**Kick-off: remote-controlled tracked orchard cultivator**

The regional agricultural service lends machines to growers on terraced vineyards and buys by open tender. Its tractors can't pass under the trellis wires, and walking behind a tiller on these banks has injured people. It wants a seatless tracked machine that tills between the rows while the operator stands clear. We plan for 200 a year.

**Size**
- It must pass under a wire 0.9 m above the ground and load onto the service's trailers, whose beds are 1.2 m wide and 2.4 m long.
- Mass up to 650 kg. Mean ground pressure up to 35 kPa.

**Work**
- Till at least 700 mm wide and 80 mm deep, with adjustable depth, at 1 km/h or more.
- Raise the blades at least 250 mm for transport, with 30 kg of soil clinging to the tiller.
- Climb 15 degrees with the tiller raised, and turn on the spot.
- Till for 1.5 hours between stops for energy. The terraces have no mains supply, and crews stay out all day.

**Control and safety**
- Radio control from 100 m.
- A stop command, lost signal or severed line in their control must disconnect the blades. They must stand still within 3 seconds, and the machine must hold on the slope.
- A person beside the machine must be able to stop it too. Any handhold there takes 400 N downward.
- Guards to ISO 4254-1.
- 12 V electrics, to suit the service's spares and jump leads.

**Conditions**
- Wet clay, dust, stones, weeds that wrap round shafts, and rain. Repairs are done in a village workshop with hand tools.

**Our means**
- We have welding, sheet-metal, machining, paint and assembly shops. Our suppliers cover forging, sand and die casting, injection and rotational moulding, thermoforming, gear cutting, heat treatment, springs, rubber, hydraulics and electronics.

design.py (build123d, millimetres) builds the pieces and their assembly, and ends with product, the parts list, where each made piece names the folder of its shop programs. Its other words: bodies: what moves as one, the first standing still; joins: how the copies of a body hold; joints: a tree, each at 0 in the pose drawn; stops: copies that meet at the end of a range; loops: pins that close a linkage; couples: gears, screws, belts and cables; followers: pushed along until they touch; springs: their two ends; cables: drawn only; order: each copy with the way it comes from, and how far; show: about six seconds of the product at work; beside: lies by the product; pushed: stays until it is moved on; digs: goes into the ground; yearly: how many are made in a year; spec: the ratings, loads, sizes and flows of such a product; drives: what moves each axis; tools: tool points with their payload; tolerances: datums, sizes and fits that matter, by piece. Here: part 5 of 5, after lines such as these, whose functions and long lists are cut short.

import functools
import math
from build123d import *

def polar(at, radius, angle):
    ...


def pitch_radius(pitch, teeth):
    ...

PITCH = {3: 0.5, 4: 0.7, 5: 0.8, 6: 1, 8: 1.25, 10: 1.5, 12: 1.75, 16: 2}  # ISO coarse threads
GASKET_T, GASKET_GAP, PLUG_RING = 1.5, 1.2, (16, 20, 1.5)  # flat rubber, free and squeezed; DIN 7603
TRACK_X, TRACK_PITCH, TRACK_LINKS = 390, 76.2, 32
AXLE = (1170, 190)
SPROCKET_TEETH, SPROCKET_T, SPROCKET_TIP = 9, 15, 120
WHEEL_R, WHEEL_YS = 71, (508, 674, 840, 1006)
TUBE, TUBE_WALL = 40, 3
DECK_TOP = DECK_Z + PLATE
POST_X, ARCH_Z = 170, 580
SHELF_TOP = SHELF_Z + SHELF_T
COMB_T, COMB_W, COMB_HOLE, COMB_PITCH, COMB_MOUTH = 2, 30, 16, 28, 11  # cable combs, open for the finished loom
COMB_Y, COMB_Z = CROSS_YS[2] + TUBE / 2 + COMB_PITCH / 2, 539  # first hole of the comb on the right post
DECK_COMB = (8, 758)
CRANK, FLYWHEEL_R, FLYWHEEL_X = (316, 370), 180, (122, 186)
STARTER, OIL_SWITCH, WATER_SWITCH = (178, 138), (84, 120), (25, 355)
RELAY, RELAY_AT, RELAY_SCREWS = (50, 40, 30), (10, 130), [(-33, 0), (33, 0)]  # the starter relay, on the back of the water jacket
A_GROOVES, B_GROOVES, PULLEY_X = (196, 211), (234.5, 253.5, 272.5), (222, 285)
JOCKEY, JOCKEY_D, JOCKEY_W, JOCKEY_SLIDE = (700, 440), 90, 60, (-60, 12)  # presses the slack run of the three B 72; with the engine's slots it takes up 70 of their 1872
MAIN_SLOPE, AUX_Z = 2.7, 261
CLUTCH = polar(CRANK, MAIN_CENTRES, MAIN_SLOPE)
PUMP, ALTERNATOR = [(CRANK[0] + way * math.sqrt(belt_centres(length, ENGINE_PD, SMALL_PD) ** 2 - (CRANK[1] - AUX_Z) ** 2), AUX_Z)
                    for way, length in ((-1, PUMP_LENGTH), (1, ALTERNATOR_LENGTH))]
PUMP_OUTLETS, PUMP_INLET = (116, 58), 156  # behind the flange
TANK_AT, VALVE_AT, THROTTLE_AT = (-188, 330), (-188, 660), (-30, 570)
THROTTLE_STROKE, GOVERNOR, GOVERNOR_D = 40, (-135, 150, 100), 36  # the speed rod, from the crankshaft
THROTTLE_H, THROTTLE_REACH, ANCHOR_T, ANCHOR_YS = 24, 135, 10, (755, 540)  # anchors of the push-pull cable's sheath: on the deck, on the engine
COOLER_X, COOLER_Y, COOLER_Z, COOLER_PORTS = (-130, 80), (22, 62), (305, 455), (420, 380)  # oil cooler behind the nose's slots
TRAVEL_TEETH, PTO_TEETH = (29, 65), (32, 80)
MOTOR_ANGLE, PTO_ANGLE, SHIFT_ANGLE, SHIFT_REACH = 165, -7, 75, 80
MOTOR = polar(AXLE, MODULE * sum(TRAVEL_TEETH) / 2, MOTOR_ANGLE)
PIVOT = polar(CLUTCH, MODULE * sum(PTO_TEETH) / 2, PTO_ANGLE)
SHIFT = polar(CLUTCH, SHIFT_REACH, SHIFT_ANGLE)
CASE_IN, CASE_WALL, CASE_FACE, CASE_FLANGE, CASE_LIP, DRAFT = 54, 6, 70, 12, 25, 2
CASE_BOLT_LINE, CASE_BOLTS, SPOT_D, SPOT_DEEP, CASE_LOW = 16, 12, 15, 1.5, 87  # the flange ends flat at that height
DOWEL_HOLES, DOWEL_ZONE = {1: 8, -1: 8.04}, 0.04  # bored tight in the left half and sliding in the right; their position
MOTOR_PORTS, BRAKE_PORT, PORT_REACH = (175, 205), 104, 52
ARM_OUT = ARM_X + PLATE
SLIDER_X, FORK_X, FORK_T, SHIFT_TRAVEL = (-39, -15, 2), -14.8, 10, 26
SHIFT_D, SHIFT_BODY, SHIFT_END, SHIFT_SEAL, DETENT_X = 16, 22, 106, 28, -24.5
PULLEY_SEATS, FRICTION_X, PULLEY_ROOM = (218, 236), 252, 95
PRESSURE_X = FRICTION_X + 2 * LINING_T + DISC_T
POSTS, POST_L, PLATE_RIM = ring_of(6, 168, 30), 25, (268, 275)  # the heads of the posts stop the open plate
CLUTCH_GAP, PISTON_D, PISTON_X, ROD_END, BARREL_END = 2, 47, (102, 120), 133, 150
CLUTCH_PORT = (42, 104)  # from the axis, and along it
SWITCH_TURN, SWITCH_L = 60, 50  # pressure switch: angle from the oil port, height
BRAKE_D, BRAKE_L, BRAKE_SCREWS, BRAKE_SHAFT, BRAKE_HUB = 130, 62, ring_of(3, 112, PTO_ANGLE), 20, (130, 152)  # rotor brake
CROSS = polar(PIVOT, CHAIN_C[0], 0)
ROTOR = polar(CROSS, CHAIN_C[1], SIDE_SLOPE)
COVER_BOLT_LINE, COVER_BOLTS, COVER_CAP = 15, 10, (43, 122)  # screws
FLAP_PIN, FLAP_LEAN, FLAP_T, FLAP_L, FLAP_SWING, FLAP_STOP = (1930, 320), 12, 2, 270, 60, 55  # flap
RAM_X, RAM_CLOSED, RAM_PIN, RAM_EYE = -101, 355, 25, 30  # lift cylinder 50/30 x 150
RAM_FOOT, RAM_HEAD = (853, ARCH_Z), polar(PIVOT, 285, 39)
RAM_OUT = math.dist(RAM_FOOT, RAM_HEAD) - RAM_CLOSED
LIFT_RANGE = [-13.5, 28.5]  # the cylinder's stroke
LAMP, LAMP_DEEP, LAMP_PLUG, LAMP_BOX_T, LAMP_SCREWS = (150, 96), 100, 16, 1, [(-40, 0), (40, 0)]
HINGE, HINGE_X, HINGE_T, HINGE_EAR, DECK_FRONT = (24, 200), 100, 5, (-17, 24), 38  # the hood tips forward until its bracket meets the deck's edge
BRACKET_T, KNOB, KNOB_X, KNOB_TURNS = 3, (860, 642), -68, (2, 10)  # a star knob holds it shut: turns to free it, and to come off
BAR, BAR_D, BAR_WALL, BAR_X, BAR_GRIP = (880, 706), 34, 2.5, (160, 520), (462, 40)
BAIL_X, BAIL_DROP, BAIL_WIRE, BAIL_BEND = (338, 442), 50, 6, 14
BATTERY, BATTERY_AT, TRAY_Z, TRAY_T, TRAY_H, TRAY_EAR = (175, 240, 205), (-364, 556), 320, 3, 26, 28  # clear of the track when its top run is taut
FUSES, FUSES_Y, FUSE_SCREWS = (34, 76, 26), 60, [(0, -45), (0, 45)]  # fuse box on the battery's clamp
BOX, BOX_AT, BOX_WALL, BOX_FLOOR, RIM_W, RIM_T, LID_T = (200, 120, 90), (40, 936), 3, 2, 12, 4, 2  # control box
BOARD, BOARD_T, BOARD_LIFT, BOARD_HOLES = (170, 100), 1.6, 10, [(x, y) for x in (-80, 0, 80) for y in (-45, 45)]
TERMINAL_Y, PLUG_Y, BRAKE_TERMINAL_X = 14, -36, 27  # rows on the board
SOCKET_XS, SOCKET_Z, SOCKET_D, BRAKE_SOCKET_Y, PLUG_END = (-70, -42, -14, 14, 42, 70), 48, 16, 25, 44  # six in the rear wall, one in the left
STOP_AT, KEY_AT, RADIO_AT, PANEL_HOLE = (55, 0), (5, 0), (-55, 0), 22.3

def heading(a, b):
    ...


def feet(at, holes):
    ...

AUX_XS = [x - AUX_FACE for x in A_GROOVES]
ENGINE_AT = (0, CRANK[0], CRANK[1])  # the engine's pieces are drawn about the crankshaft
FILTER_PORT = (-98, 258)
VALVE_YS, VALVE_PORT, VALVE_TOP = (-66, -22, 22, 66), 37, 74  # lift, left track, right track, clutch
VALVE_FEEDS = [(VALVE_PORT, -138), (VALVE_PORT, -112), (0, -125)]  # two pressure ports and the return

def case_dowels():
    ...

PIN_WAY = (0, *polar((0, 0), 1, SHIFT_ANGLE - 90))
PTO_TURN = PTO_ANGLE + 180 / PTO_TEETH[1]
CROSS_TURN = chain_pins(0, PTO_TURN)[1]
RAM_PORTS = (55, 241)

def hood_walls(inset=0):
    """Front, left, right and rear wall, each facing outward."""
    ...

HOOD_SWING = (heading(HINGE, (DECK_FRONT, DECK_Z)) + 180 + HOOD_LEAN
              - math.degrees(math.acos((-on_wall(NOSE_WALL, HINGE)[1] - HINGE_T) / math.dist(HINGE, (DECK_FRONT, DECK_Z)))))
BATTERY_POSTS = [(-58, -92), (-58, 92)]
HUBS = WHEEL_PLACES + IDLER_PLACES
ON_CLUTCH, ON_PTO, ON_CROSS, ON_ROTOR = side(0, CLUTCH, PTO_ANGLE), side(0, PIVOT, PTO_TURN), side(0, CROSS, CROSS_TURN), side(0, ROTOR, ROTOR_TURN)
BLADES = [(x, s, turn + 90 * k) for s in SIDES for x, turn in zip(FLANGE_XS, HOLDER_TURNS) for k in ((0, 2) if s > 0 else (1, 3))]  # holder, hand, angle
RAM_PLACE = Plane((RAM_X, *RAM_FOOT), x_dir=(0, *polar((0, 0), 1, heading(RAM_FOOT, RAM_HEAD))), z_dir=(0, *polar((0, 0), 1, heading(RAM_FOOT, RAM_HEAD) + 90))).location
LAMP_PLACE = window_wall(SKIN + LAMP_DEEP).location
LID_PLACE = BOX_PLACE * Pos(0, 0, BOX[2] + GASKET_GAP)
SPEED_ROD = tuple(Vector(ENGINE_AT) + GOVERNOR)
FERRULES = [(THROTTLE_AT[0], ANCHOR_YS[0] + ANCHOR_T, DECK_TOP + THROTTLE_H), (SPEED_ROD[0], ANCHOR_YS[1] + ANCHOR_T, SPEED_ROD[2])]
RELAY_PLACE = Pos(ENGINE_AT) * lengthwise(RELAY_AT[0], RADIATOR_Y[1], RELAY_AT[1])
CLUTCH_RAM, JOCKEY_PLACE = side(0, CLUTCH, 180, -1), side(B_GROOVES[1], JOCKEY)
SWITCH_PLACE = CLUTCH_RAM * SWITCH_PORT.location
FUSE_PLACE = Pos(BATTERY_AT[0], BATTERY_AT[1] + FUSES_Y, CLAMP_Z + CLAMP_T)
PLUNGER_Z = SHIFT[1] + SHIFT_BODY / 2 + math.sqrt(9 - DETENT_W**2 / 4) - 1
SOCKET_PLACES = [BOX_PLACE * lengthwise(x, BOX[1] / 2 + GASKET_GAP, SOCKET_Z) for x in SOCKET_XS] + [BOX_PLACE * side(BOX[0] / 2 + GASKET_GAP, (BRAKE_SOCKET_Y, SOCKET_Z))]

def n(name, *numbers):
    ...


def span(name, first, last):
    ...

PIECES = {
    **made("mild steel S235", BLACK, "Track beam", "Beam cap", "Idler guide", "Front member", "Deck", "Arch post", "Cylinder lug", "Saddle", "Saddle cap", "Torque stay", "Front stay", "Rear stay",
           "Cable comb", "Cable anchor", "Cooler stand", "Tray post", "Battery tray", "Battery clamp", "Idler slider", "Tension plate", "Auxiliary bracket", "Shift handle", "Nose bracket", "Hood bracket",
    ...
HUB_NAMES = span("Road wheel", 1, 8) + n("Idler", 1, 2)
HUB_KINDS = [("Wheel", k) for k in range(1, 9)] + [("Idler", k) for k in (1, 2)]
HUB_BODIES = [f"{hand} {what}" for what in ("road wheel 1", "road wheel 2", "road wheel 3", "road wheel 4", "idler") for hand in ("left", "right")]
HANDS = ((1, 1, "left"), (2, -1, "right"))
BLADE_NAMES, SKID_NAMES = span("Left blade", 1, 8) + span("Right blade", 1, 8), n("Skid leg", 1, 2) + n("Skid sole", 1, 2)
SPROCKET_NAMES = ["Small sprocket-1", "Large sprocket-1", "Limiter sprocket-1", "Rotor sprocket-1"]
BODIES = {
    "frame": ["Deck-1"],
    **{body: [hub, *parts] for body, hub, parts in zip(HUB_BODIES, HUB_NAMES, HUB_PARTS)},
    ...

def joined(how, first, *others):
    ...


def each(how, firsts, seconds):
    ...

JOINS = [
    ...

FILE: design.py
    *joined("weld", "Hood beam-1", "Left plate-1", "Right plate-1"), *joined("weld", "Tiller hood-1", "Left plate-1", "Right plate-1", "Hood beam-1"),
    ["Right arm-1", "Tiller hood-1", "weld"],  # fillets on both faces; the outer one is left out where the chain cover passes
    *each("press", n("Arm boss", 1, 2), n("Arm bush", 1, 2)),
    *[j for k in range(1, 5) for j in joined("press", f"Bearing housing-{k}", f"Tiller seal-{k}", f"Tiller bearing outer-{k}")], ["Bearing housing-4", "Rotor cap-1", "press"],
    *joined("weld", "Rotor tube-1", "Drive stub-1", "End stub-1", *span("Blade holder", 1, 4)),
    *joined("glue", "Hood-1", "Nose-1", "Hood bracket-1", "Lamp box-1"), ["Nose-1", "Nose bracket-1", "glue"],  # polyurethane
    *joined("weld", "Control box-1", "Box floor-1", "Box rim-1"), *joined("press", "Box floor-1", *span("Standoff", 1, 6), *n("Box stud", 1, 2)),
]


def hinge(name, x, at, on="frame", moves=None, **more):
    return {"name": name, "type": "hinge", "on": on, "moves": moves or name, "at": [x, *at], "axis": [1, 0, 0], **more}


def slide(name, at, axis, travel, on="frame", **more):
    return {"name": name, "type": "slide", "on": on, "moves": name, "at": list(at), "axis": list(axis), "range": list(travel), **more}


JOINTS = [  # about +x, tracks and rotor run forward
    *[hinge(f"{hand} track", s * TRACK_X, AXLE) for _, s, hand in HANDS],
    hinge("lift", 0, PIVOT, moves="tiller", range=LIFT_RANGE),
    hinge("rotor", 0, ROTOR, "tiller"),
    *[hinge(f"{hand} motor", s * CASE_FACE, MOTOR) for _, s, hand in HANDS],
    hinge("cross shaft", 150, CROSS, "tiller"), hinge("pto shaft", 0, PIVOT), hinge("clutch shaft", CASE_FACE, CLUTCH), hinge("crankshaft", 0, CRANK),
    hinge("pump", AUX_XS[0], PUMP), hinge("alternator", AUX_XS[1], ALTERNATOR), hinge("jockey pulley", B_GROOVES[1], JOCKEY),
    *[hinge(body, hub.position.X, (hub.position.Y, hub.position.Z)) for body, hub in zip(HUB_BODIES, HUBS)],
    hinge("cylinder barrel", RAM_X, RAM_FOOT, range=[-6.6, 13.2]),
    slide("cylinder rod", (RAM_X, *RAM_HEAD), (0, *polar((0, 0), 1, heading(RAM_FOOT, RAM_HEAD))), (-RAM_OUT, 150 - RAM_OUT), "cylinder barrel"),
    hinge("flap", 0, FLAP_PIN, "tiller", range=[0, FLAP_SWING], holds_by="load"),
    hinge("hood", 0, HINGE, range=[0, HOOD_SWING], after={"hood knob": 360 * KNOB_TURNS[0]}, holds_by=["Hood knob-1", "Hood bracket-1"]),
    {"name": "hood knob", "type": "screw", "on": "frame", "moves": "hood knob", "at": [KNOB_X, *KNOB], "axis": [-1, 0, 0], "pitch": PITCH[8], "range": [0, 360 * KNOB_TURNS[1]], "comes_out": True},
    slide("clutch", (-PISTON_X[0], *CLUTCH), (-1, 0, 0), (-CLUTCH_GAP, 0)),
    slide("pressure plate", (PRESSURE_X, *CLUTCH), (1, 0, 0), (0, CLUTCH_GAP), "clutch shaft"),
    slide("tiller gear", (0, *SHIFT), (1, 0, 0), (0, SHIFT_TRAVEL), holds_by=["Ball plunger ball-1", "Shift rod-1"]),
    slide("sliding pinion", (SLIDER_X[1], *CLUTCH), (1, 0, 0), (0, SHIFT_TRAVEL), "clutch shaft"),
    slide("detent", (DETENT_X, SHIFT[0], PLUNGER_Z), (0, 0, 1), (0, 2)),
    slide("throttle", (THROTTLE_AT[0], THROTTLE_AT[1] + 100, DECK_TOP + THROTTLE_H), (0, 1, 0), (0, THROTTLE_STROKE)),
    slide("governor", SPEED_ROD, (0, -1, 0), (0, THROTTLE_STROKE)),
]

COUPLES = [
    *[{"follows": f"{hand} motor", "drive": f"{hand} track", "ratio": -TRAVEL_TEETH[1] / TRAVEL_TEETH[0], "between": [f"Motor pinion-{k}", f"Final gear-{k}"]} for k, _, hand in HANDS],
    *[{"follows": f"{hand} idler", "drive": f"{hand} track", "between": [f"Idler-{k}", f"Track sprocket-{k}"], "belt": f"Track chain-{k}"} for k, _, hand in HANDS],
    {"follows": "cross shaft", "drive": "rotor", "between": ["Limiter sprocket-1", "Rotor sprocket-1"], "belt": "Side chain-1"},
    {"follows": "pto shaft", "drive": "cross shaft", "between": ["Small sprocket-1", "Large sprocket-1"], "belt": "Arm chain-1"},
    {"follows": "clutch shaft", "drive": "pto shaft", "ratio": -PTO_TEETH[1] / PTO_TEETH[0], "between": ["Sliding pinion-1", "PTO wheel-1"]},
    {"follows": "crankshaft", "drive": "clutch shaft", "between": ["Engine pulley-1", "Clutch pulley-1"], "belt": "Main belt-1"},
    {"follows": "jockey pulley", "drive": "crankshaft", "between": ["Jockey pulley-1", "Engine pulley-1"], "belt": "Main belt-1", "crossed": True},
    {"follows": "pump", "drive": "crankshaft", "between": ["Pump pulley-1", "Engine pulley-1"], "belt": "Pump belt-1"},
    {"follows": "alternator", "drive": "crankshaft", "between": ["Small pulley-1", "Engine pulley-1"], "belt": "Alternator belt-1"},
    {"follows": "governor", "drive": "throttle", "ratio": 1, "cable": True},
]

# ---- Order of assembly
LEFT, RIGHT, UP, DOWN, FRONT, REAR = (1, 0, 0), (-1, 0, 0), (0, 0, 1), (0, 0, -1), (0, -1, 0), (0, 1, 0)


def put(names, way=None, travel=150):
    return {"put": [names] if isinstance(names, str) else names, **({"from": list(way), "travel": travel} if way else {})}


def via(name, *moves):
    return {"put": [name], "path": [list(move) for move in moves]}


def wound(name):
    return {"put": [name], "in_place": "wound"}


def group(name, *steps):
    return {"group": name, "steps": list(steps)}


def pair(name, k):
    return [f"{name} bearing inner-{k}", f"{name} bearing outer-{k}"]


def radial(angle, length=1):
    return (0, *polar((0, 0), length, angle))


def outward(name, count, travel=150):
    """Odd copies come from the left, even ones from the right."""
    return [put(n(name, *range(k, count + 1, 2)), (s, 0, 0), travel) for k, s, _ in HANDS]


def frame_steps():
    return [put("Cross member-1"), put("Deck-1", UP), put(["Front member-1", "Cross member-2"], DOWN), put(n("Track beam", 1, 2), DOWN), put(n("Idler guide", 1, 2), UP),
            put(n("Beam cap", 1, 2), FRONT), *outward("Wheel axle", 8), *outward("Wheel shield", 8), put(n("Saddle", 1, 2), UP), put(n("Torque stay", 1, 2), REAR), put("Belly plate-1", DOWN, 60),
            put(n("Arch post", 1, 2), UP), put("Arch bar-1", UP),
            put([*n("Cylinder lug", 1, 2), "Shelf bearer-1", "Cable comb-2"], REAR), put("Cable comb-1", FRONT, 60), put("Arch tie-1", FRONT), put(["Cable anchor-1", "Cable comb-3", "Cooler stand-1"], UP), put("Shelf-1", UP),
            put(["Cooler gusset-1", "Hinge lug-1", "Hood catch-1", "Bar bracket-1"], UP), put("Side bar-1", LEFT), put("Button guard-1", DOWN, 60),
            put(["Front stay-1", "Rear stay-1", *n("Tray post", 1, 2)], UP), put(["Battery tray-1", "Stay gusset-1"], UP), put(span("Grommet", 1, 4) + span("Grommet", 9, 12), FRONT, 20), put(span("Grommet", 5, 8), RIGHT, 20), put("Cable ferrule-1", REAR)]


def wheel_steps():
    steps = []
    for k, s, hand in HANDS:
        steps += [group(f"{hand} tensioner", put(f"Idler slider-{k}"), put(f"Idler axle-{k}", (s, 0, 0)), put(f"Idler shield-{k}", (s, 0, 0)), put(f"Tension stud-{k}", FRONT)),
                  put(f"@{hand} tensioner", FRONT, 400), put(f"Tension plate-{k}", FRONT), put(n("Tension plate bolt", 2 * k - 1, 2 * k) + [f"Tension nut-{k}"], FRONT), put(f"Tension lock nut-{k}", FRONT)]
    for body, hub, (kind, k) in zip(HUB_BODIES, HUB_NAMES, HUB_KINDS):
        out, inward = (LEFT, RIGHT) if k % 2 else (RIGHT, LEFT)
        steps += [group(body, put(hub), put(pair(kind, 2 * k - 1), inward, 50), put(f"{kind} seal-{k}", inward, 30), put(pair(kind, 2 * k), out, 50)),
                  put(f"@{body}", out), put(f"{kind} circlip-{k}", out, 40), put(f"{kind} cap-{k}", out, 40)]
    return steps


def case_steps(k, s, hand):
    """One case half with its axle and its bearing housings."""
    out, inward, small = (s, 0, 0), (-s, 0, 0), [("Quill-1", pair("Case", 3)), ("Release cover-1", pair("Thrust", 1))][k - 1]
    return group(f"{hand} half", put(f"{hand.title()} case-1"), put(f"Axle housing-{k}", out), put(span("Axle housing screw", 4 * k - 3, 4 * k), out, 40),
                 put(f"Axle seal-{k}", inward), put(pair("Axle", 2 * k - 1), inward), put(f"Half shaft-{k}", out, 400), put(pair("Axle", 2 * k), out), put(f"Hub seal-{k}", out),
                 put(f"Final gear-{k}", inward), put(f"Shaft washer-{k}", inward), put(f"Shaft bolt-{k}", inward),
                 put([f"Trunnion-{k}", small[0]], out), put(span("Flange screw", 8 * k - 7, 8 * k), out, 40), put(f"Trunnion O-ring-{k}", out, 50), put(pair("Case", k), inward), put(small[1], inward, 260))


def transaxle_steps():
    return [
        *[case_steps(*hand) for hand in HANDS],
        group("pto", put("PTO shaft-1"), put("PTO key-1", radial(PTO_TURN), 30), put("PTO wheel-1", RIGHT, 200)),
        group("fork", put("Shift rod-1"), put("Shift fork-1", RIGHT), put("Fork pin-1", PIN_WAY, 60)),
        group("input", put("Clutch shaft-1"), put("Feather key-1", radial(PTO_ANGLE), 30), put("Sliding pinion-1", RIGHT), put("Support washer-1", RIGHT, 40), put("@fork", radial(SHIFT_ANGLE), 80)),
        group("transaxle", put("@left half"), put("@pto", RIGHT, 250), put("@input", RIGHT, 380), put(n("Case dowel", 1, 2), RIGHT, 40), put("@right half", RIGHT, 250),
              put(span("Case bolt", 1, CASE_BOLTS), LEFT, 60), put(n("Plug ring", 1, 2, 7), LEFT, 40), put([*n("Oil plug", 1, 2), "Breather-1"], LEFT, 40),
              put([*n("Case seal", 1, 3), "Rod seal-1"], LEFT, 90), put(["Case seal-2", "Rod seal-2"], RIGHT, 90),
              put(["Ball plunger body-1", "Ball plunger ball-1"], UP, 40),
              put(["Clutch cylinder barrel-1", "Clutch cylinder piston-1"], RIGHT, 60)),
        via("@transaxle", (0, 10, 45), (0, 500, 0)), put(n("Torque washer", 1, 2), FRONT, 80), *outward("Torque bolt", 2, 50),
        *[step for k, s, hand in HANDS for step in (
            group(f"{hand} motor", put([f"Travel motor body-{k}", f"Travel motor shaft-{k}"]),
                  *[put(f"{name}-{k}", (-s, 0, 0), 60) for name in ("Motor pinion", "Pinion washer", "Pinion bolt")]),
            put(f"@{hand} motor", (s, 0, 0), 260), put(n("Motor screw", 2 * k - 1, 2 * k), (s, 0, 0), 40))],
        put(n("Saddle cap", 1, 2), UP), put(span("Saddle bolt", 1, 4), UP, 80), put("Shift handle-1", LEFT), put("Handle pin-1", PIN_WAY, 40), put("Handle grip-1", LEFT),
        group("pulley", put("Clutch pulley-1"), put(pair("Clutch", 1), RIGHT, 50), put(pair("Clutch", 2), LEFT, 80)), put("@pulley", LEFT), put("Pulley circlip-1", LEFT, 80),
        via("Disc key-1", radial(PTO_ANGLE, 12), (80, 0, 0)),
        group("disc", put("Clutch disc-1"), put("Clutch lining-1", RIGHT, 30), put("Clutch lining-2", LEFT, 40)), put("@disc", LEFT),
        group("plate", put("Pull rod-1"), *[put(name, LEFT, 60) for name in ("Pull rod O-ring-1", "Pressure plate-1", "Pull rod nut-1")]),
        put(span("Clutch spring", 1, len(POSTS)), LEFT, 80), put("@plate", LEFT, 450), put(span("Spring post", 1, len(POSTS)), LEFT, 80), put("Piston nut-1", RIGHT, 60), put("Barrel cap-1", RIGHT, 40),
        put("Pressure switch-1", radial(180 - SWITCH_TURN), 40)]


def track_steps():
    """The shoes are welded to the open chain on the bench, and the track is closed round the wheels with its master pin"""
    steps = []
    for k, s, hand in HANDS:
        out = (s, 0, 0)
        steps += [put(f"Sprocket hub-{k}", out), put(f"Shaft washer-{k + 2}", out), put(f"Shaft bolt-{k + 2}", out), put(f"Track sprocket-{k}", out),
                  put(span("Sprocket bolt", 6 * k - 5, 6 * k), out, 50), wound(f"Track chain-{k}")]
        steps += [put(f"Track shoe-{i + 1}", out, 160) for i in range(TRACK_LINKS * (k - 1), TRACK_LINKS * k)]
    return steps


def engine_steps():
    drives = {"Pump": [put(n("Pump nut", 1), UP, 40), put(n("Pump nut", 2), FRONT, 60), put(n("Pump bolt", 1, 2), LEFT, 50), put("Pump key-1", REAR, 60), put("Pump pulley-1", LEFT, 50), put("Pump set screw-1", REAR, 60)],
              "Alternator": [put(n("Auxiliary bolt", 1, 2), LEFT, 40), put("Small pulley key-1", REAR, 60), *[put(f"Small pulley{part}-1", LEFT, 50) for part in ("", " washer", " bolt")]]}
    units = [group(name, put(f"Auxiliary bracket-{k}"), put(n("Foot bolt", 2 * k - 1, 2 * k), UP, 40), put([f"{name} body-1", f"{name} shaft-1"], RIGHT), *steps) for k, (name, steps) in enumerate(drives.items(), 1)]
    return [*units, put(["@Pump", "@Alternator"], UP, 300), put(span("Foot washer", 1, 4), DOWN, 40), put(span("Foot nut", 1, 4), DOWN, 40),
            put(["Oil tank-1", "Valve bank-1"], UP, 300), put(span("Deck bolt", 1, 4), DOWN, 40), put("Oil cooler-1", FRONT), put(n("Cooler bolt", 1, 2), REAR, 40),
            put(["Throttle actuator body-1", "Throttle actuator rod-1"], UP, 300), put(n("Small deck bolt", 1, 2), DOWN, 40),
            group("engine", put([f"Engine {name}-1" for name in ("block", "fuel tank", "fuel cap", "air cleaner", "silencer", "crankshaft", "speed rod")]),
                  put("Engine pulley-1", LEFT), put(span("Engine pulley screw", 1, 3), LEFT), put("Cable ferrule-2", REAR, 30), put("Starter relay-1", REAR), put(n("Relay screw", 1, 2), REAR)),
            put("@engine", UP, 650), put(span("Engine washer", 1, 4), DOWN, 50), put(span("Engine bolt", 1, 4), DOWN, 50), put("Heat shield-1", UP, 250), put(n("Shield screw", 1, 2), UP, 30),
            put(["Jockey pulley-1", "Jockey spindle-1"], UP), put("Jockey washer-1", LEFT, 40), put("Jockey bolt-1", LEFT, 50),
            *[wound(belt) for belt in ["Pump belt-1", "Alternator belt-1", *span("Main belt", 1, 3)]]]  # the belts are slipped over their pulleys with jockey pulley and slides slack


def housing_steps(k, way):
    return [group(f"housing {k}", put(f"Bearing housing-{k}"), put(pair("Tiller", k), [-v for v in way], 60), put(f"Tiller seal-{k}", [-v for v in way], 40), put(f"Housing gasket-{k}", [-v for v in way], 60)),
            put(f"@housing {k}", way, 180), put(span("Housing bolt", 4 * k - 3, 4 * k), way, 40)]


def chain_steps(stage, way):
    name, turns, plugs = ("Arm", "Side")[stage], (PTO_TURN, CROSS_TURN, CROSS_TURN), (3 + 2 * stage, 4 + 2 * stage)
    return [put(SPROCKET_NAMES[2 * stage:2 * stage + 2], way, 130), *[put(f"Sprocket set screw-{k + 1}", radial(turns[k] + 90), 60) for k in ((0, 1), (2,))[stage]],
            *[put("Rotor washer-1", way, 40), put("Rotor bolt-1", way, 40)] * stage, put(f"{name} tensioner-1", way), put(n("Tensioner screw", 2 * stage + 1, 2 * stage + 2), way, 80),
            wound(f"{name} chain-1"), put(f"{name} gasket-1", way), put(f"{name} cover-1", way), put(n("Plug ring", *plugs), way),
            put(span("Cover screw", COVER_BOLTS * stage + 1, COVER_BOLTS * (stage + 1)) + n("Oil plug", *plugs), way, 260)]


LATE_BLADES = (8, 9)  # next to the right plate: they go on once the rotor is in


def tiller_steps():
    housings = [housing_steps(k, way) for k, way in ((1, RIGHT), (2, LEFT), (3, LEFT), (4, RIGHT))]
    blades = [[put(name, *((DOWN, 400) if k in LATE_BLADES else (radial(a), 150))), put(n("Blade bolt", 2 * k + 1, 2 * k + 2), (s, 0, 0), 40), put(n("Blade nut", 2 * k + 1, 2 * k + 2), (-s, 0, 0), 30)]
              for k, (name, (_, s, a)) in enumerate(zip(BLADE_NAMES, BLADES))]
    early, late = [[step for k, steps in enumerate(blades) if (k in LATE_BLADES) == wanted for step in steps] for wanted in (False, True)]
    return [
        group("rotor", put("Rotor tube-1"), *[put(f"Blade holder-{k}", way, 350) for k, way in ((2, RIGHT), (1, RIGHT), (3, LEFT), (4, LEFT))], put("Drive stub-1", LEFT), put("End stub-1", RIGHT), *early),
        *[steps[0] for steps in housings], *[group(f"{hand} skid", put(f"Skid leg-{k}"), put(f"Skid sole-{k}", DOWN)) for k, _, hand in HANDS],
        group("tiller", put("Cross tube-1"), put("Mast plate-1", RIGHT), put("Arm lug-1", LEFT, 350), put("Hitch beam-1", DOWN), put("Right arm-1", RIGHT), put("Arm boss-2", RIGHT), put("Left plate-1", LEFT),
              put("Hood beam-1", DOWN), put("Tiller hood-1", REAR, 300), put("Right plate-1", RIGHT), put("Wear shoe-1", LEFT), put("Arm bush-2", RIGHT, 60),
              via("@rotor", (-70, 0, 0), (0, 0, -400)), put("Cross shaft-1", LEFT, 800), *[step for steps in housings for step in steps[1:]], put("Rotor cap-1", RIGHT, 40), *late,
              put("Rotor spacer-1", LEFT, 80), *chain_steps(1, LEFT),
              put("Flap-1", (0, 0.7, -0.7), 200), put(n("Flap screw", 1, 2), RIGHT, 30), put(n("Flap screw", 3, 4), LEFT, 30),
              put("@left skid", LEFT), put("@right skid", RIGHT),
              *[put(n(name, k, k + 1), way, 40) for name in ("Flap nut", "Skid washer", "Skid bolt") for k, way in ((1, LEFT), (3, RIGHT))]),
        via("@tiller", (-100, 0, 0), (0, 500, 0)),
        group("left arm", put("Left arm-1"), put("Arm boss-1", LEFT), put("Arm bush-1", LEFT, 60)), via("@left arm", (66, 0, 0), (0, 0, 300)),
        put(span("Arm bolt", 1, 3), LEFT, 50), put(span("Arm nut", 1, 3), RIGHT, 40), *chain_steps(0, RIGHT),
        put("Brake key-1", radial(PTO_TURN), 30), put(["Rotor brake body-1", "Rotor brake hub-1"], LEFT, 33), put(span("Brake screw", 1, 3), LEFT, 80),
        put(["Lift cylinder barrel-1", "Lift cylinder rod-1"], UP), put(n("Cylinder pin", 1, 2), LEFT, 70), put(n("Pin washer", 1, 2), RIGHT, 30), put(n("Pin bolt", 1, 2), RIGHT, 40),
        via("Belt strip-1", (30, 0, 0), (0, 0, 70), (150, 0, 0)), put(span("Strip bolt", 1, 4), LEFT, 30)]  # the strip covers a brake screw

def outfit_steps():
    ahead = tuple(hood_walls()[0].z_dir)
    behind = tuple(-v for v in ahead)
    return [
        put(["Battery case-1", "Battery lid-1"], UP), put(n("Clamp rod", 1, 2), UP), put(n("Clamp nut", 1, 2), DOWN, 30), put("Battery clamp-1", UP), put(n("Clamp nut", 3, 4), UP, 30),
        put("Fuse box-1", UP), put(n("Fuse box screw", 1, 2), UP, 30),
        group("box", put("Control box-1"), put("Box rim-1", UP), put("Box floor-1", DOWN), put(span("Standoff", 1, 6), DOWN, 30), put(n("Box stud", 1, 2), UP),
              put("Control board-1", UP), put(span("Board screw", 1, 6), UP), put(span("Socket seal", 1, 6), REAR, 40), put(span("Panel socket", 1, 6), REAR, 40),
              *[via(f"Socket nut-{k}", (0, -15, 0), (0, 0, 100)) for k in range(1, 7)], put("Socket seal-7", LEFT, 40), put("Panel socket-7", LEFT, 40), via("Socket nut-7", (-15, 0, 0), (0, 0, 100))),
        put("@box", UP), put(n("Box nut", 1, 2), DOWN, 25), put(span("Loom plug", 1, 6), REAR, 40), put("Loom plug-7", LEFT, 40), put("Box gasket-1", UP),
        group("lid", put("Box lid-1"), put([*n("Switch seal", 1, 2), "Receiver gasket-1"], UP, 30), put(["Stop button-1", "Key switch-1", "Radio receiver-1"], UP, 80), put(n("Switch nut", 1, 2) + n("Lid screw", 9, 10), DOWN, 70)),
        put("@lid", UP), put(span("Lid screw", 1, 8), UP, 30),
        put("Bar grip-1", LEFT), put("Bar plug-1", LEFT), put("Bar grommet-1", RIGHT, 14), via("Bar button-1", (0, 0, -12), (0, 60, 0)),
        put(n("Guard spacer", 1, 2), LEFT, 30), put("Belt guard-1", LEFT), put(n("Guard washer", 1, 2), LEFT, 30), put(n("Guard bolt", 1, 2), LEFT, 30),
        group("lamp", put("Lamp box-1"), put(["Headlamp body-1", "Headlamp glass-1"], ahead), put(n("Lamp screw", 1, 2), behind, 30)),
        group("hood", put("Hood-1"), via("@lamp", [30 * v for v in behind], (0, 0, -300)), put("Window screw-1", ahead, 30), put("Window nut-1", behind, 120),
              put("Hood bracket-1", REAR), put("Nose-1", DOWN, 250), put("Nose bracket-1", REAR)),
        via("@hood", (0, -22, 42), (0, -28, 0), (0, 0, 700)), *outward("Hinge screw", 2, 25), put("Hinge nut-1", RIGHT, 20), put("Hinge nut-2", LEFT, 20), put("Hood knob-1", RIGHT, 40),
        put("Radio transmitter-1", UP)]


ORDER = [*frame_steps(), *wheel_steps(), *transaxle_steps(), *engine_steps(), *tiller_steps(), *track_steps(), *outfit_steps()]


def travel(*turns):
    """The sprockets' angles, and those of the road wheels that roll with them."""
    ratio = pitch_radius(TRACK_PITCH, SPROCKET_TEETH) / WHEEL_R
    return {name: turn * (ratio if "wheel" in name else 1) for (_, _, hand), turn in zip(HANDS, turns) for name in [f"{hand} track", *[f"{hand} road wheel {k}" for k in (1, 2, 3, 4)]]}


# ---- Hoses and cables end on the units' ports and sockets without their fittings, plugs and lugs, and the ties that bundle them every 200 are left out
def route(d, *corners, finish="black rubber", first="frame", last="frame", bend=None, carried=0):
    """Straight runs between the corners, joined by round bends; the last body carries so many of the bends."""
    points = [Vector(p) for p in corners]
    ways = [(b - a).normalized() for a, b in zip(points, points[1:])]
    through = [(points[0], ways[0])]
    for p, come, go in zip(points[1:], ways, ways[1:]):
        lead = (bend or BEND_DIAMETERS * d) * math.tan(math.radians(come.get_angle(go)) / 2)
        through += [(p - come * lead, come), (p + go * lead, go)]
    through.append((points[-1], ways[-1]))
    bodies = [first, *["frame"] * (len(through) - 2 - 2 * carried), *[last] * (1 + 2 * carried)]
    return {"d": d, "finish": finish, "through": [[body, [round(v, 1) for v in p], [round(v, 3) for v in way]] for body, (p, way) in zip(bodies, through)]}


def valve_port(section, hand, rise):
    """A work port, and the corner above it where its hose turns rearward."""
    x, y = VALVE_AT[0] + hand * VALVE_PORT, VALVE_AT[1] + VALVE_YS[section]
    return (x, y, PORT_Z), (x, y, PORT_Z + HOSE_BEND + (HOSE + 2) * rise)


def motor_port(x):
    return [(x, *polar(MOTOR, PORT_REACH + out, MOTOR_ANGLE)) for out in (60, 0)]


def feed_port(k, z):
    x, y = feet(VALVE_AT, VALVE_FEEDS)[k]
    return (x, y, z), (x, y, PORT_Z)


def on(place, *at):
    return tuple((place * Pos(*at)).position)


def from_box(k):
    """From a plug, down behind the shelf and forward under it."""
    x, y, z = on(SOCKET_PLACES[k], 0, 0, PLUG_END)
    return (x, y, z), (x, y + 34, z), (x, y + 34, LOOM_Z)


def combed(k, *xs):
    """Along a hole of the comb on the right post."""
    return [(x, COMB_Y, COMB_Z - COMB_PITCH * k) for x in xs]


def on_deck(k, *ys):
    """Along a hole of the comb on the deck."""
    return [(DECK_COMB[0] + COMB_PITCH * k, y, DECK_TOP + COMB_PITCH / 2) for y in ys]


def at_fuses(x, y, z):
    return on(FUSE_PLACE, x, y, z)


def cooler_port(k):
    return [(COOLER_X[0] - 12 - out, sum(COOLER_Y) / 2, COOLER_PORTS[k]) for out in (50, 0)]


BEND_DIAMETERS, HOSE, LOOM_Z = 3.2, 14, ARCH_Z - TUBE / 2 - COMB_PITCH / 2
HOSE_BEND, PORT_Z, BOARD_TOP = BEND_DIAMETERS * HOSE + 2, DECK_TOP + VALVE_TOP, SHELF_TOP + BOARD_LIFT + BOARD_T
MINUS, PLUS = [(*p, TRAY_Z + TRAY_T + BATTERY[2] + 20) for p in feet(BATTERY_AT, BATTERY_POSTS)]
PUMP_X, LANE_X, FILTER_Z = AUX_XS[0], -146, DECK_TOP + FILTER_PORT[1]
SOLENOID, RAM_PORT = (-150, SPEED_ROD[1], SPEED_ROD[2] + GOVERNOR_D / 2), on(RAM_PLACE, RAM_PORTS[1], 40, 0)
PILOT_HOSE, ENGINE_PLACE, LAMP_END = 10, Pos(ENGINE_AT), on(LAMP_PLACE, 0, 0, LAMP_BOX_T - LAMP_PLUG)
HOSES = [
    route(20, (TANK_AT[0], TANK_AT[1] - 152, DECK_TOP + 45), (TANK_AT[0], PUMP[0], DECK_TOP + 45), (-70, *PUMP), (PUMP_X - PUMP_INLET, *PUMP)),  # suction
    *[route(HOSE, (PUMP_X - back, PUMP[0], AUX_Z + 48), (PUMP_X - back, PUMP[0], z), (LANE_X, PUMP[0], z), *feed_port(k, z)) for k, (back, z) in enumerate(zip(PUMP_OUTLETS, (428, 444)))],  # pressure
    route(HOSE, *feed_port(2, 490)[::-1], (-208, 430, 490), (-208, 150, 490), *cooler_port(0)),  # return
    route(HOSE, *cooler_port(1)[::-1], (TANK_AT[0], 170, FILTER_Z), (TANK_AT[0], TANK_AT[1] + FILTER_PORT[0], FILTER_Z)),
    route(HOSE, *valve_port(0, -1, 3), (-225, 800, 351), (-240, 905, 480), (-240, *RAM_PORT[1:]), RAM_PORT, last="cylinder barrel"),
    route(HOSE, *valve_port(1, -1, 2), (-225, 868, 335), (-60, 846, 352), (205, 846, 352), *motor_port(MOTOR_PORTS[1])),
    route(HOSE, *valve_port(1, 1, 1), (-136, 760, 319), (-136, 828, 319), (175, 828, 319), *motor_port(MOTOR_PORTS[0])),
    route(HOSE, *valve_port(2, -1, 1), (-225, 830, 319), *motor_port(-MOTOR_PORTS[1])),
    route(HOSE, *valve_port(2, 1, 0), (-136, 770, 303), (-136, 830, 300), *motor_port(-MOTOR_PORTS[0])),
    route(PILOT_HOSE, *valve_port(0, 1, 2), (-136, 760, 335), (-125, 850, 331), (BRAKE_PORT, 862, 319), *motor_port(BRAKE_PORT)),  # travel brakes
    route(PILOT_HOSE, *valve_port(3, -1, -0.8), (-225, 785, 290), (-215, 865, 250), (-BRAKE_PORT, 890, 250), *motor_port(-BRAKE_PORT)),
    route(PILOT_HOSE, *valve_port(3, 1, -0.8), (-CLUTCH_PORT[1], 780, 290), (-CLUTCH_PORT[1], 800, CLUTCH[1]), on(CLUTCH_RAM, CLUTCH_PORT[0], 0, CLUTCH_PORT[1])),
    route(6, (THROTTLE_AT[0], THROTTLE_AT[1] + THROTTLE_REACH, FERRULES[0][2]), (THROTTLE_AT[0], 832, FERRULES[0][2]), (-120, 832, 270), (-120, 616, 270), (SPEED_ROD[0], 616, SPEED_ROD[2]),
          (SPEED_ROD[0], SPEED_ROD[1] + GOVERNOR_D / 2 + THROTTLE_STROKE + 6, SPEED_ROD[2]), first="throttle", last="governor", bend=50),  # push-pull cable
]

# 12 V rail: battery 45 Ah; 25 mm2 to the starter and to earth. The fuse box beside its plus post takes the alternator (35 A, 50 A fuse, 2 x 10 mm2),
#   the cooler's fan, which its thermostat switches (3 A, 5 A fuse, 2 x 1 mm2), and the control rail.
# Control rail: 20 A fuse, 2 x 4 mm2 to the board, 20 A fuse on it. Each lead plugs into a socket of the control box.
# Stop chain, 2 A fuse: key, stop button and bar button (2 x 1 mm2) lie in series with a relay that holds itself, and with the main relay's coil. Each of them cuts
#   the load rail until the key is turned to reset: the fuel solenoid drops, the valves centre, the clutch opens and the brakes of rotor and motors close.
#   Loss of radio drops the main relay too. The controller reads chain and load rail, and comes back with every output off.
# Load rail, switched to earth by MOSFETs with flyback diodes: seven valve coils of 1.5 A for left motor, right motor, raise, float and clutch, four at a time (8 x 1.5 mm2);
#   on a 5 A fuse, fuel solenoid 1 A and starter relay 0.2 A, with the oil pressure and water switches as inputs (5 x 1 mm2); a diode locks the starter out while the clutch is on;
#   the relay feeds the starter's solenoid from its battery stud (30 A fuse, 2 x 2.5 mm2); on a 7.5 A fuse, lamp 3 A and rotor brake 2.5 A (2 x 1 mm2 each);
#   on a 5 A fuse, throttle 2 A on two reversing relays (2 x 1 mm2).
# The clutch's pressure switch lies in series with the rotor brake (2 x 1 mm2, through the brake's plug). The controller measures the brake's current,
#   and opens the clutch when there has been none for 0.5 s.
# 5 V rail: 78M05, 0.1 A, behind the key, for microcontroller and receiver. There are no encoders.
LEADS = [
    route(10, MINUS, (MINUS[0], MINUS[1] - 20, 590), (MINUS[0], 385, 570), (-400, 385, 480), (-285, 392, 375), (-252, 410, 320), (-252, 488, 196), (-125, 488, 196), (-110, 471, 194)),  # earth
    route(10, PLUS, (PLUS[0], PLUS[1], 592), (-415, 760, 560), *combed(3, -400, -60), *on_deck(3, 802, 514), (112, 514, 474), finish="red rubber"),  # starter
    route(7, (PLUS[0] + 14, PLUS[1] - 5, PLUS[2] - 8), at_fuses(-FUSES[0] / 2, 20, 10), finish="red rubber"),
    route(7, (MINUS[0] + 6, MINUS[1] + 14, MINUS[2] - 8), at_fuses(-36, -56, 11), at_fuses(-FUSES[0] / 2, -26, 11)),
    *[route(7, (AUX_XS[1] - 104, ALTERNATOR[0] + 3.5 * s, AUX_Z - 22), (43 + 7 * s, ALTERNATOR[0] + 3.5 * s, AUX_Z - 22), *on_deck(3 - k, 720, 787), *combed(k, -45 + 5 * s, BATTERY_AT[0] - 11 * s),
            at_fuses(-11 * s, 124, 18), at_fuses(-11 * s, FUSES[1] / 2, 18), finish=finish) for k, s, finish in ((1, 1, "red rubber"), (2, -1, "black rubber"))],  # alternator
    route(5, at_fuses(-8, -FUSES[1] / 2, 15), at_fuses(-8, -70, 15), (-388, 480, 545), (-388, 398, 545), (-388, 398, 470), (-215, 398, 470), (-215, 300, 470), (-175, 200, 470),
          (-165, COOLER_Y[1] - 10, COOLER_Z[1] - 5), (COOLER_X[0], COOLER_Y[1] - 10, COOLER_Z[1] - 5)),  # fan
    route(10, *from_box(0), *combed(0, BOX_AT[0] + SOCKET_XS[0], -305), at_fuses(59, 16, 16), at_fuses(FUSES[0] / 2, 16, 16)),  # supply
    route(10, *from_box(1), (BOX_AT[0] + SOCKET_XS[1], 750, LOOM_Z), (-100, 655, 526), (-188, 605, 470), (VALVE_AT[0], 605, DECK_TOP + 166)),  # valve coils
    route(8, *from_box(2), (BOX_AT[0] + SOCKET_XS[2], 755, LOOM_Z), on(RELAY_PLACE, 0, 0, RELAY[2] + 30), on(RELAY_PLACE, 0, 0, RELAY[2])),  # engine
    route(6, on(RELAY_PLACE, -15, -20, 14), on(RELAY_PLACE, -15, -42, 14), (-100, 660, 542), (SOLENOID[0], 560, 535), (*SOLENOID[:2], 535), SOLENOID),  # fuel solenoid
    route(4, (SOLENOID[0] - 10, *SOLENOID[1:]), (SOLENOID[0] - 10, SOLENOID[1], 515), *[on(ENGINE_PLACE, x, *OIL_SWITCH) for x in (-165, -138)]),
    route(4, on(RELAY_PLACE, 25, 5, 20), on(RELAY_PLACE, 50, 5, 20), *[on(ENGINE_PLACE, WATER_SWITCH[0] + x, WATER_SWITCH[1], 96) for x in (35, 8.5)]),
    route(7, on(RELAY_PLACE, 15, -20, 14), on(RELAY_PLACE, 15, -47, 14), (60, 630, 547), (108, 590, 547), *[on(ENGINE_PLACE, 108, STARTER[0] + y, STARTER[1]) for y in (62, 39)]),
    route(6, *from_box(3), (BOX_AT[0] + SOCKET_XS[3], 750, LOOM_Z), (-100, 665, 554), (-115, 600, 548), (-118, 178, 540), (-122, 178, 196), (-140, 60, 196), (-140, 17, 250), (-140, 17, 445),
          (-140, 60, 520), (-125, LAMP_END[1] + 24, LAMP_END[2]), (0, LAMP_END[1] + 24, LAMP_END[2]), LAMP_END, last="hood", carried=5),  # lamp, by way of the hinge
    route(6, *[on(SOCKET_PLACES[6], 0, 3, PLUG_END + out) for out in (0, 22)], (207, 1085, 640), (ARM_OUT + BRAKE_L - 16, PIVOT[0] + 50, 560),
          *[(ARM_OUT + BRAKE_L - 16, *polar(PIVOT, BRAKE_D / 2 + out, 90)) for out in (35, 0)], last="tiller"),  # rotor brake
    route(5, *[on(SOCKET_PLACES[6], 0, -3.5, PLUG_END + out) for out in (0, 22)], (207, 1090, 580), (-53, 1090, 580), (-53, 950, 545),
          *[on(SWITCH_PLACE, 0, 0, SWITCH_L + out) for out in (30, 0)]),  # pressure switch
    route(6, *from_box(4), (BOX_AT[0] + SOCKET_XS[4], 765, LOOM_Z), *on_deck(0, 785, 720), (THROTTLE_AT[0] + 45, THROTTLE_AT[1], 210), (THROTTLE_AT[0] + 20, THROTTLE_AT[1], 210)),  # throttle
    route(6, *from_box(5)[:2], (128, BOX_AT[1] + 130, BAR[1]), (128, *BAR), (sum(BAIL_X) / 2 - 25, *BAR), (sum(BAIL_X) / 2, BAR[0], BAR[1] - BAR_D / 2 + 8)),  # bar button
    *[route(5, (BOX_AT[0] + x, BOX_AT[1] + TERMINAL_Y, BOARD_TOP + 12), on(place, 0, 0, -20), on(place, 0, 0, -10)) for x, place in zip(SOCKET_XS, SOCKET_PLACES)],  # the sockets' tails
    route(5, *[(BOX_AT[0] + BRAKE_TERMINAL_X, BOX_AT[1] + y, z) for y, z in ((TERMINAL_Y, BOARD_TOP + 12), (BRAKE_SOCKET_Y, SHELF_TOP + SOCKET_Z))], on(SOCKET_PLACES[6], 0, 0, -10)),
    *[route(4, tuple((LID_PLACE * Pos(x, 0, LID_T + GASKET_GAP - drop)).position), (BOX_AT[0] + x, BOX_AT[1] - 4, BOARD_TOP + 22), (BOX_AT[0] + x, BOX_AT[1] + PLUG_Y, BOARD_TOP + 12))
      for (x, _), drop in ((STOP_AT, 47), (KEY_AT, 47), (RADIO_AT, 8))],
]

product = {
    "name": "Remote-controlled tracked orchard cultivator",
    "yearly": 200,
    "pieces": PIECES,
    "bodies": BODIES,
    "joins": JOINS,
    "joints": JOINTS,
    "loops": [{"between": ["cylinder rod", "tiller"], "at": [RAM_X, *RAM_HEAD], "axis": [1, 0, 0]}],
    "couples": COUPLES,
    "followers": [{"joint": "pressure plate", "between": ["Piston nut-1", "Clutch cylinder piston-1"], "toward": 1},
                  {"joint": "sliding pinion", "between": ["Sliding pinion-1", "Shift fork-1"], "pushed": True},
                  {"joint": "detent", "between": ["Ball plunger ball-1", "Shift rod-1"], "toward": -1}],
    "springs": [{"copy": f"Clutch spring-{k + 1}", "from": ["clutch shaft", list(on(ON_CLUTCH, *p, FRICTION_X))], "to": ["pressure plate", list(on(ON_CLUTCH, *p, PLATE_RIM[0]))]} for k, p in enumerate(POSTS)],
    "stops": [{"joint": "flap", "at": at, "between": ["Flap-1", "Flap screw-2"]} for at in (0, FLAP_SWING)]
    + [{"joint": "hood", "at": 0, "between": ["Hood bracket-1", "Hood knob-1"]}, {"joint": "hood", "at": HOOD_SWING, "between": ["Nose bracket-1", "Deck-1"]}]
    + [{"joint": "governor", "at": at, "between": ["Engine speed rod-1", "Engine block-1"]} for at in (0, THROTTLE_STROKE)]
    + [{"joint": "tiller gear", "at": 0, "between": ["Shift rod-1", "Right case-1"]}, {"joint": "tiller gear", "at": SHIFT_TRAVEL, "between": ["Shift rod-1", "Left case-1"]}],
    "drives": [
        # 125 cc at 100 bar gives 169 N m, at 50 bar in straight work half of it; 9 l/min turns the sprocket at 30 rpm, 1.2 km/h
        *[{"joint": f"{hand} track", "by": [f"Travel motor body-{k}", f"Travel motor shaft-{k}"], "rated": 180, "peak": 360, "speed": 180, "brake": True} for k, _, hand in HANDS],
        # 100 bar pulls with 12.6 kN on an arm of 0.16 m or more; rated at 60 bar
        {"joint": "lift", "by": ["Lift cylinder barrel-1", "Lift cylinder rod-1"], "rated": 1200, "peak": 2000, "speed": 14, "brake": True},
        # Of 52 N m at 2200 rpm, pump and alternator take 11 in straight work; the other 41 come through 9 : 1 and the losses
        {"joint": "rotor", "by": ["Engine block-1", "Engine crankshaft-1"], "rated": 300, "peak": 330, "speed": 1467},
        # 28 bar on the ring piston; less the springs, 3.4 kN press the linings, which hold 120 N m where the engine gives them 70
        {"joint": "clutch", "by": ["Clutch cylinder barrel-1", "Clutch cylinder piston-1"], "rated": 3980, "peak": 3980, "speed": 10},
        {"joint": "throttle", "by": ["Throttle actuator body-1", "Throttle actuator rod-1"], "rated": 200, "peak": 250, "speed": 20, "brake": True}],
    "tools": [{"on": "Rotor tube-1", "at": [0, *ROTOR], "payload_kg": 30}],  # soil that clings to the tiller
    "tolerances": {f"{hand.title()} case": {"features": [{"at": [s * y, z, CASE_FLANGE / 2], "size": "H7", "position": DOWEL_ZONE} for y, z in case_dowels()]}
                   for _, s, hand in HANDS},
    "cables": HOSES + LEADS,
    "order": ORDER,
    "digs": BLADE_NAMES + ["Wear shoe-1", "Left plate-1", "Right plate-1", "Side cover-1", *SKID_NAMES, "Flap-1"],
    "beside": ["Radio transmitter-1"],
    "show": [{"move": {"lift": LIFT_RANGE[1], "clutch": -CLUTCH_GAP}, "seconds": 1.2},
             {"move": {**travel(160, -160), "throttle": THROTTLE_STROKE}, "seconds": 1.2},
             {"move": {"clutch": 0}, "seconds": 0.3},
             {"move": {**travel(280, -40), "lift": -7, "rotor": 360, "flap": 35}, "seconds": 1.3},
             {"move": {**travel(640, 320), "rotor": 1440, "flap": 38}, "seconds": 2.5, "steady": True}],
    "spec": {"grams": 505000, "volts": 12, "hot": {"Engine silencer-1": 300},
             "work": [{"drive": "lift", "by": "fluid", "out": "cylinder rod", "travel": 147}, {"drive": "clutch", "by": "fluid", "out": "pressure plate", "travel": CLUTCH_GAP, "rated": 3980},
                      {"drive": "throttle", "by": "motor", "out": "governor", "travel": THROTTLE_STROKE, "newtons": 30, "rated": 200},
                      {"drive": "tiller gear", "by": "hand", "out": "sliding pinion", "travel": SHIFT_TRAVEL}],
             "loads": [{"on": "Side bar-1", "newtons": 400, "way": [0, 0, -1], "at": [BAR_GRIP[0] + 30, *BAR]}]},
}
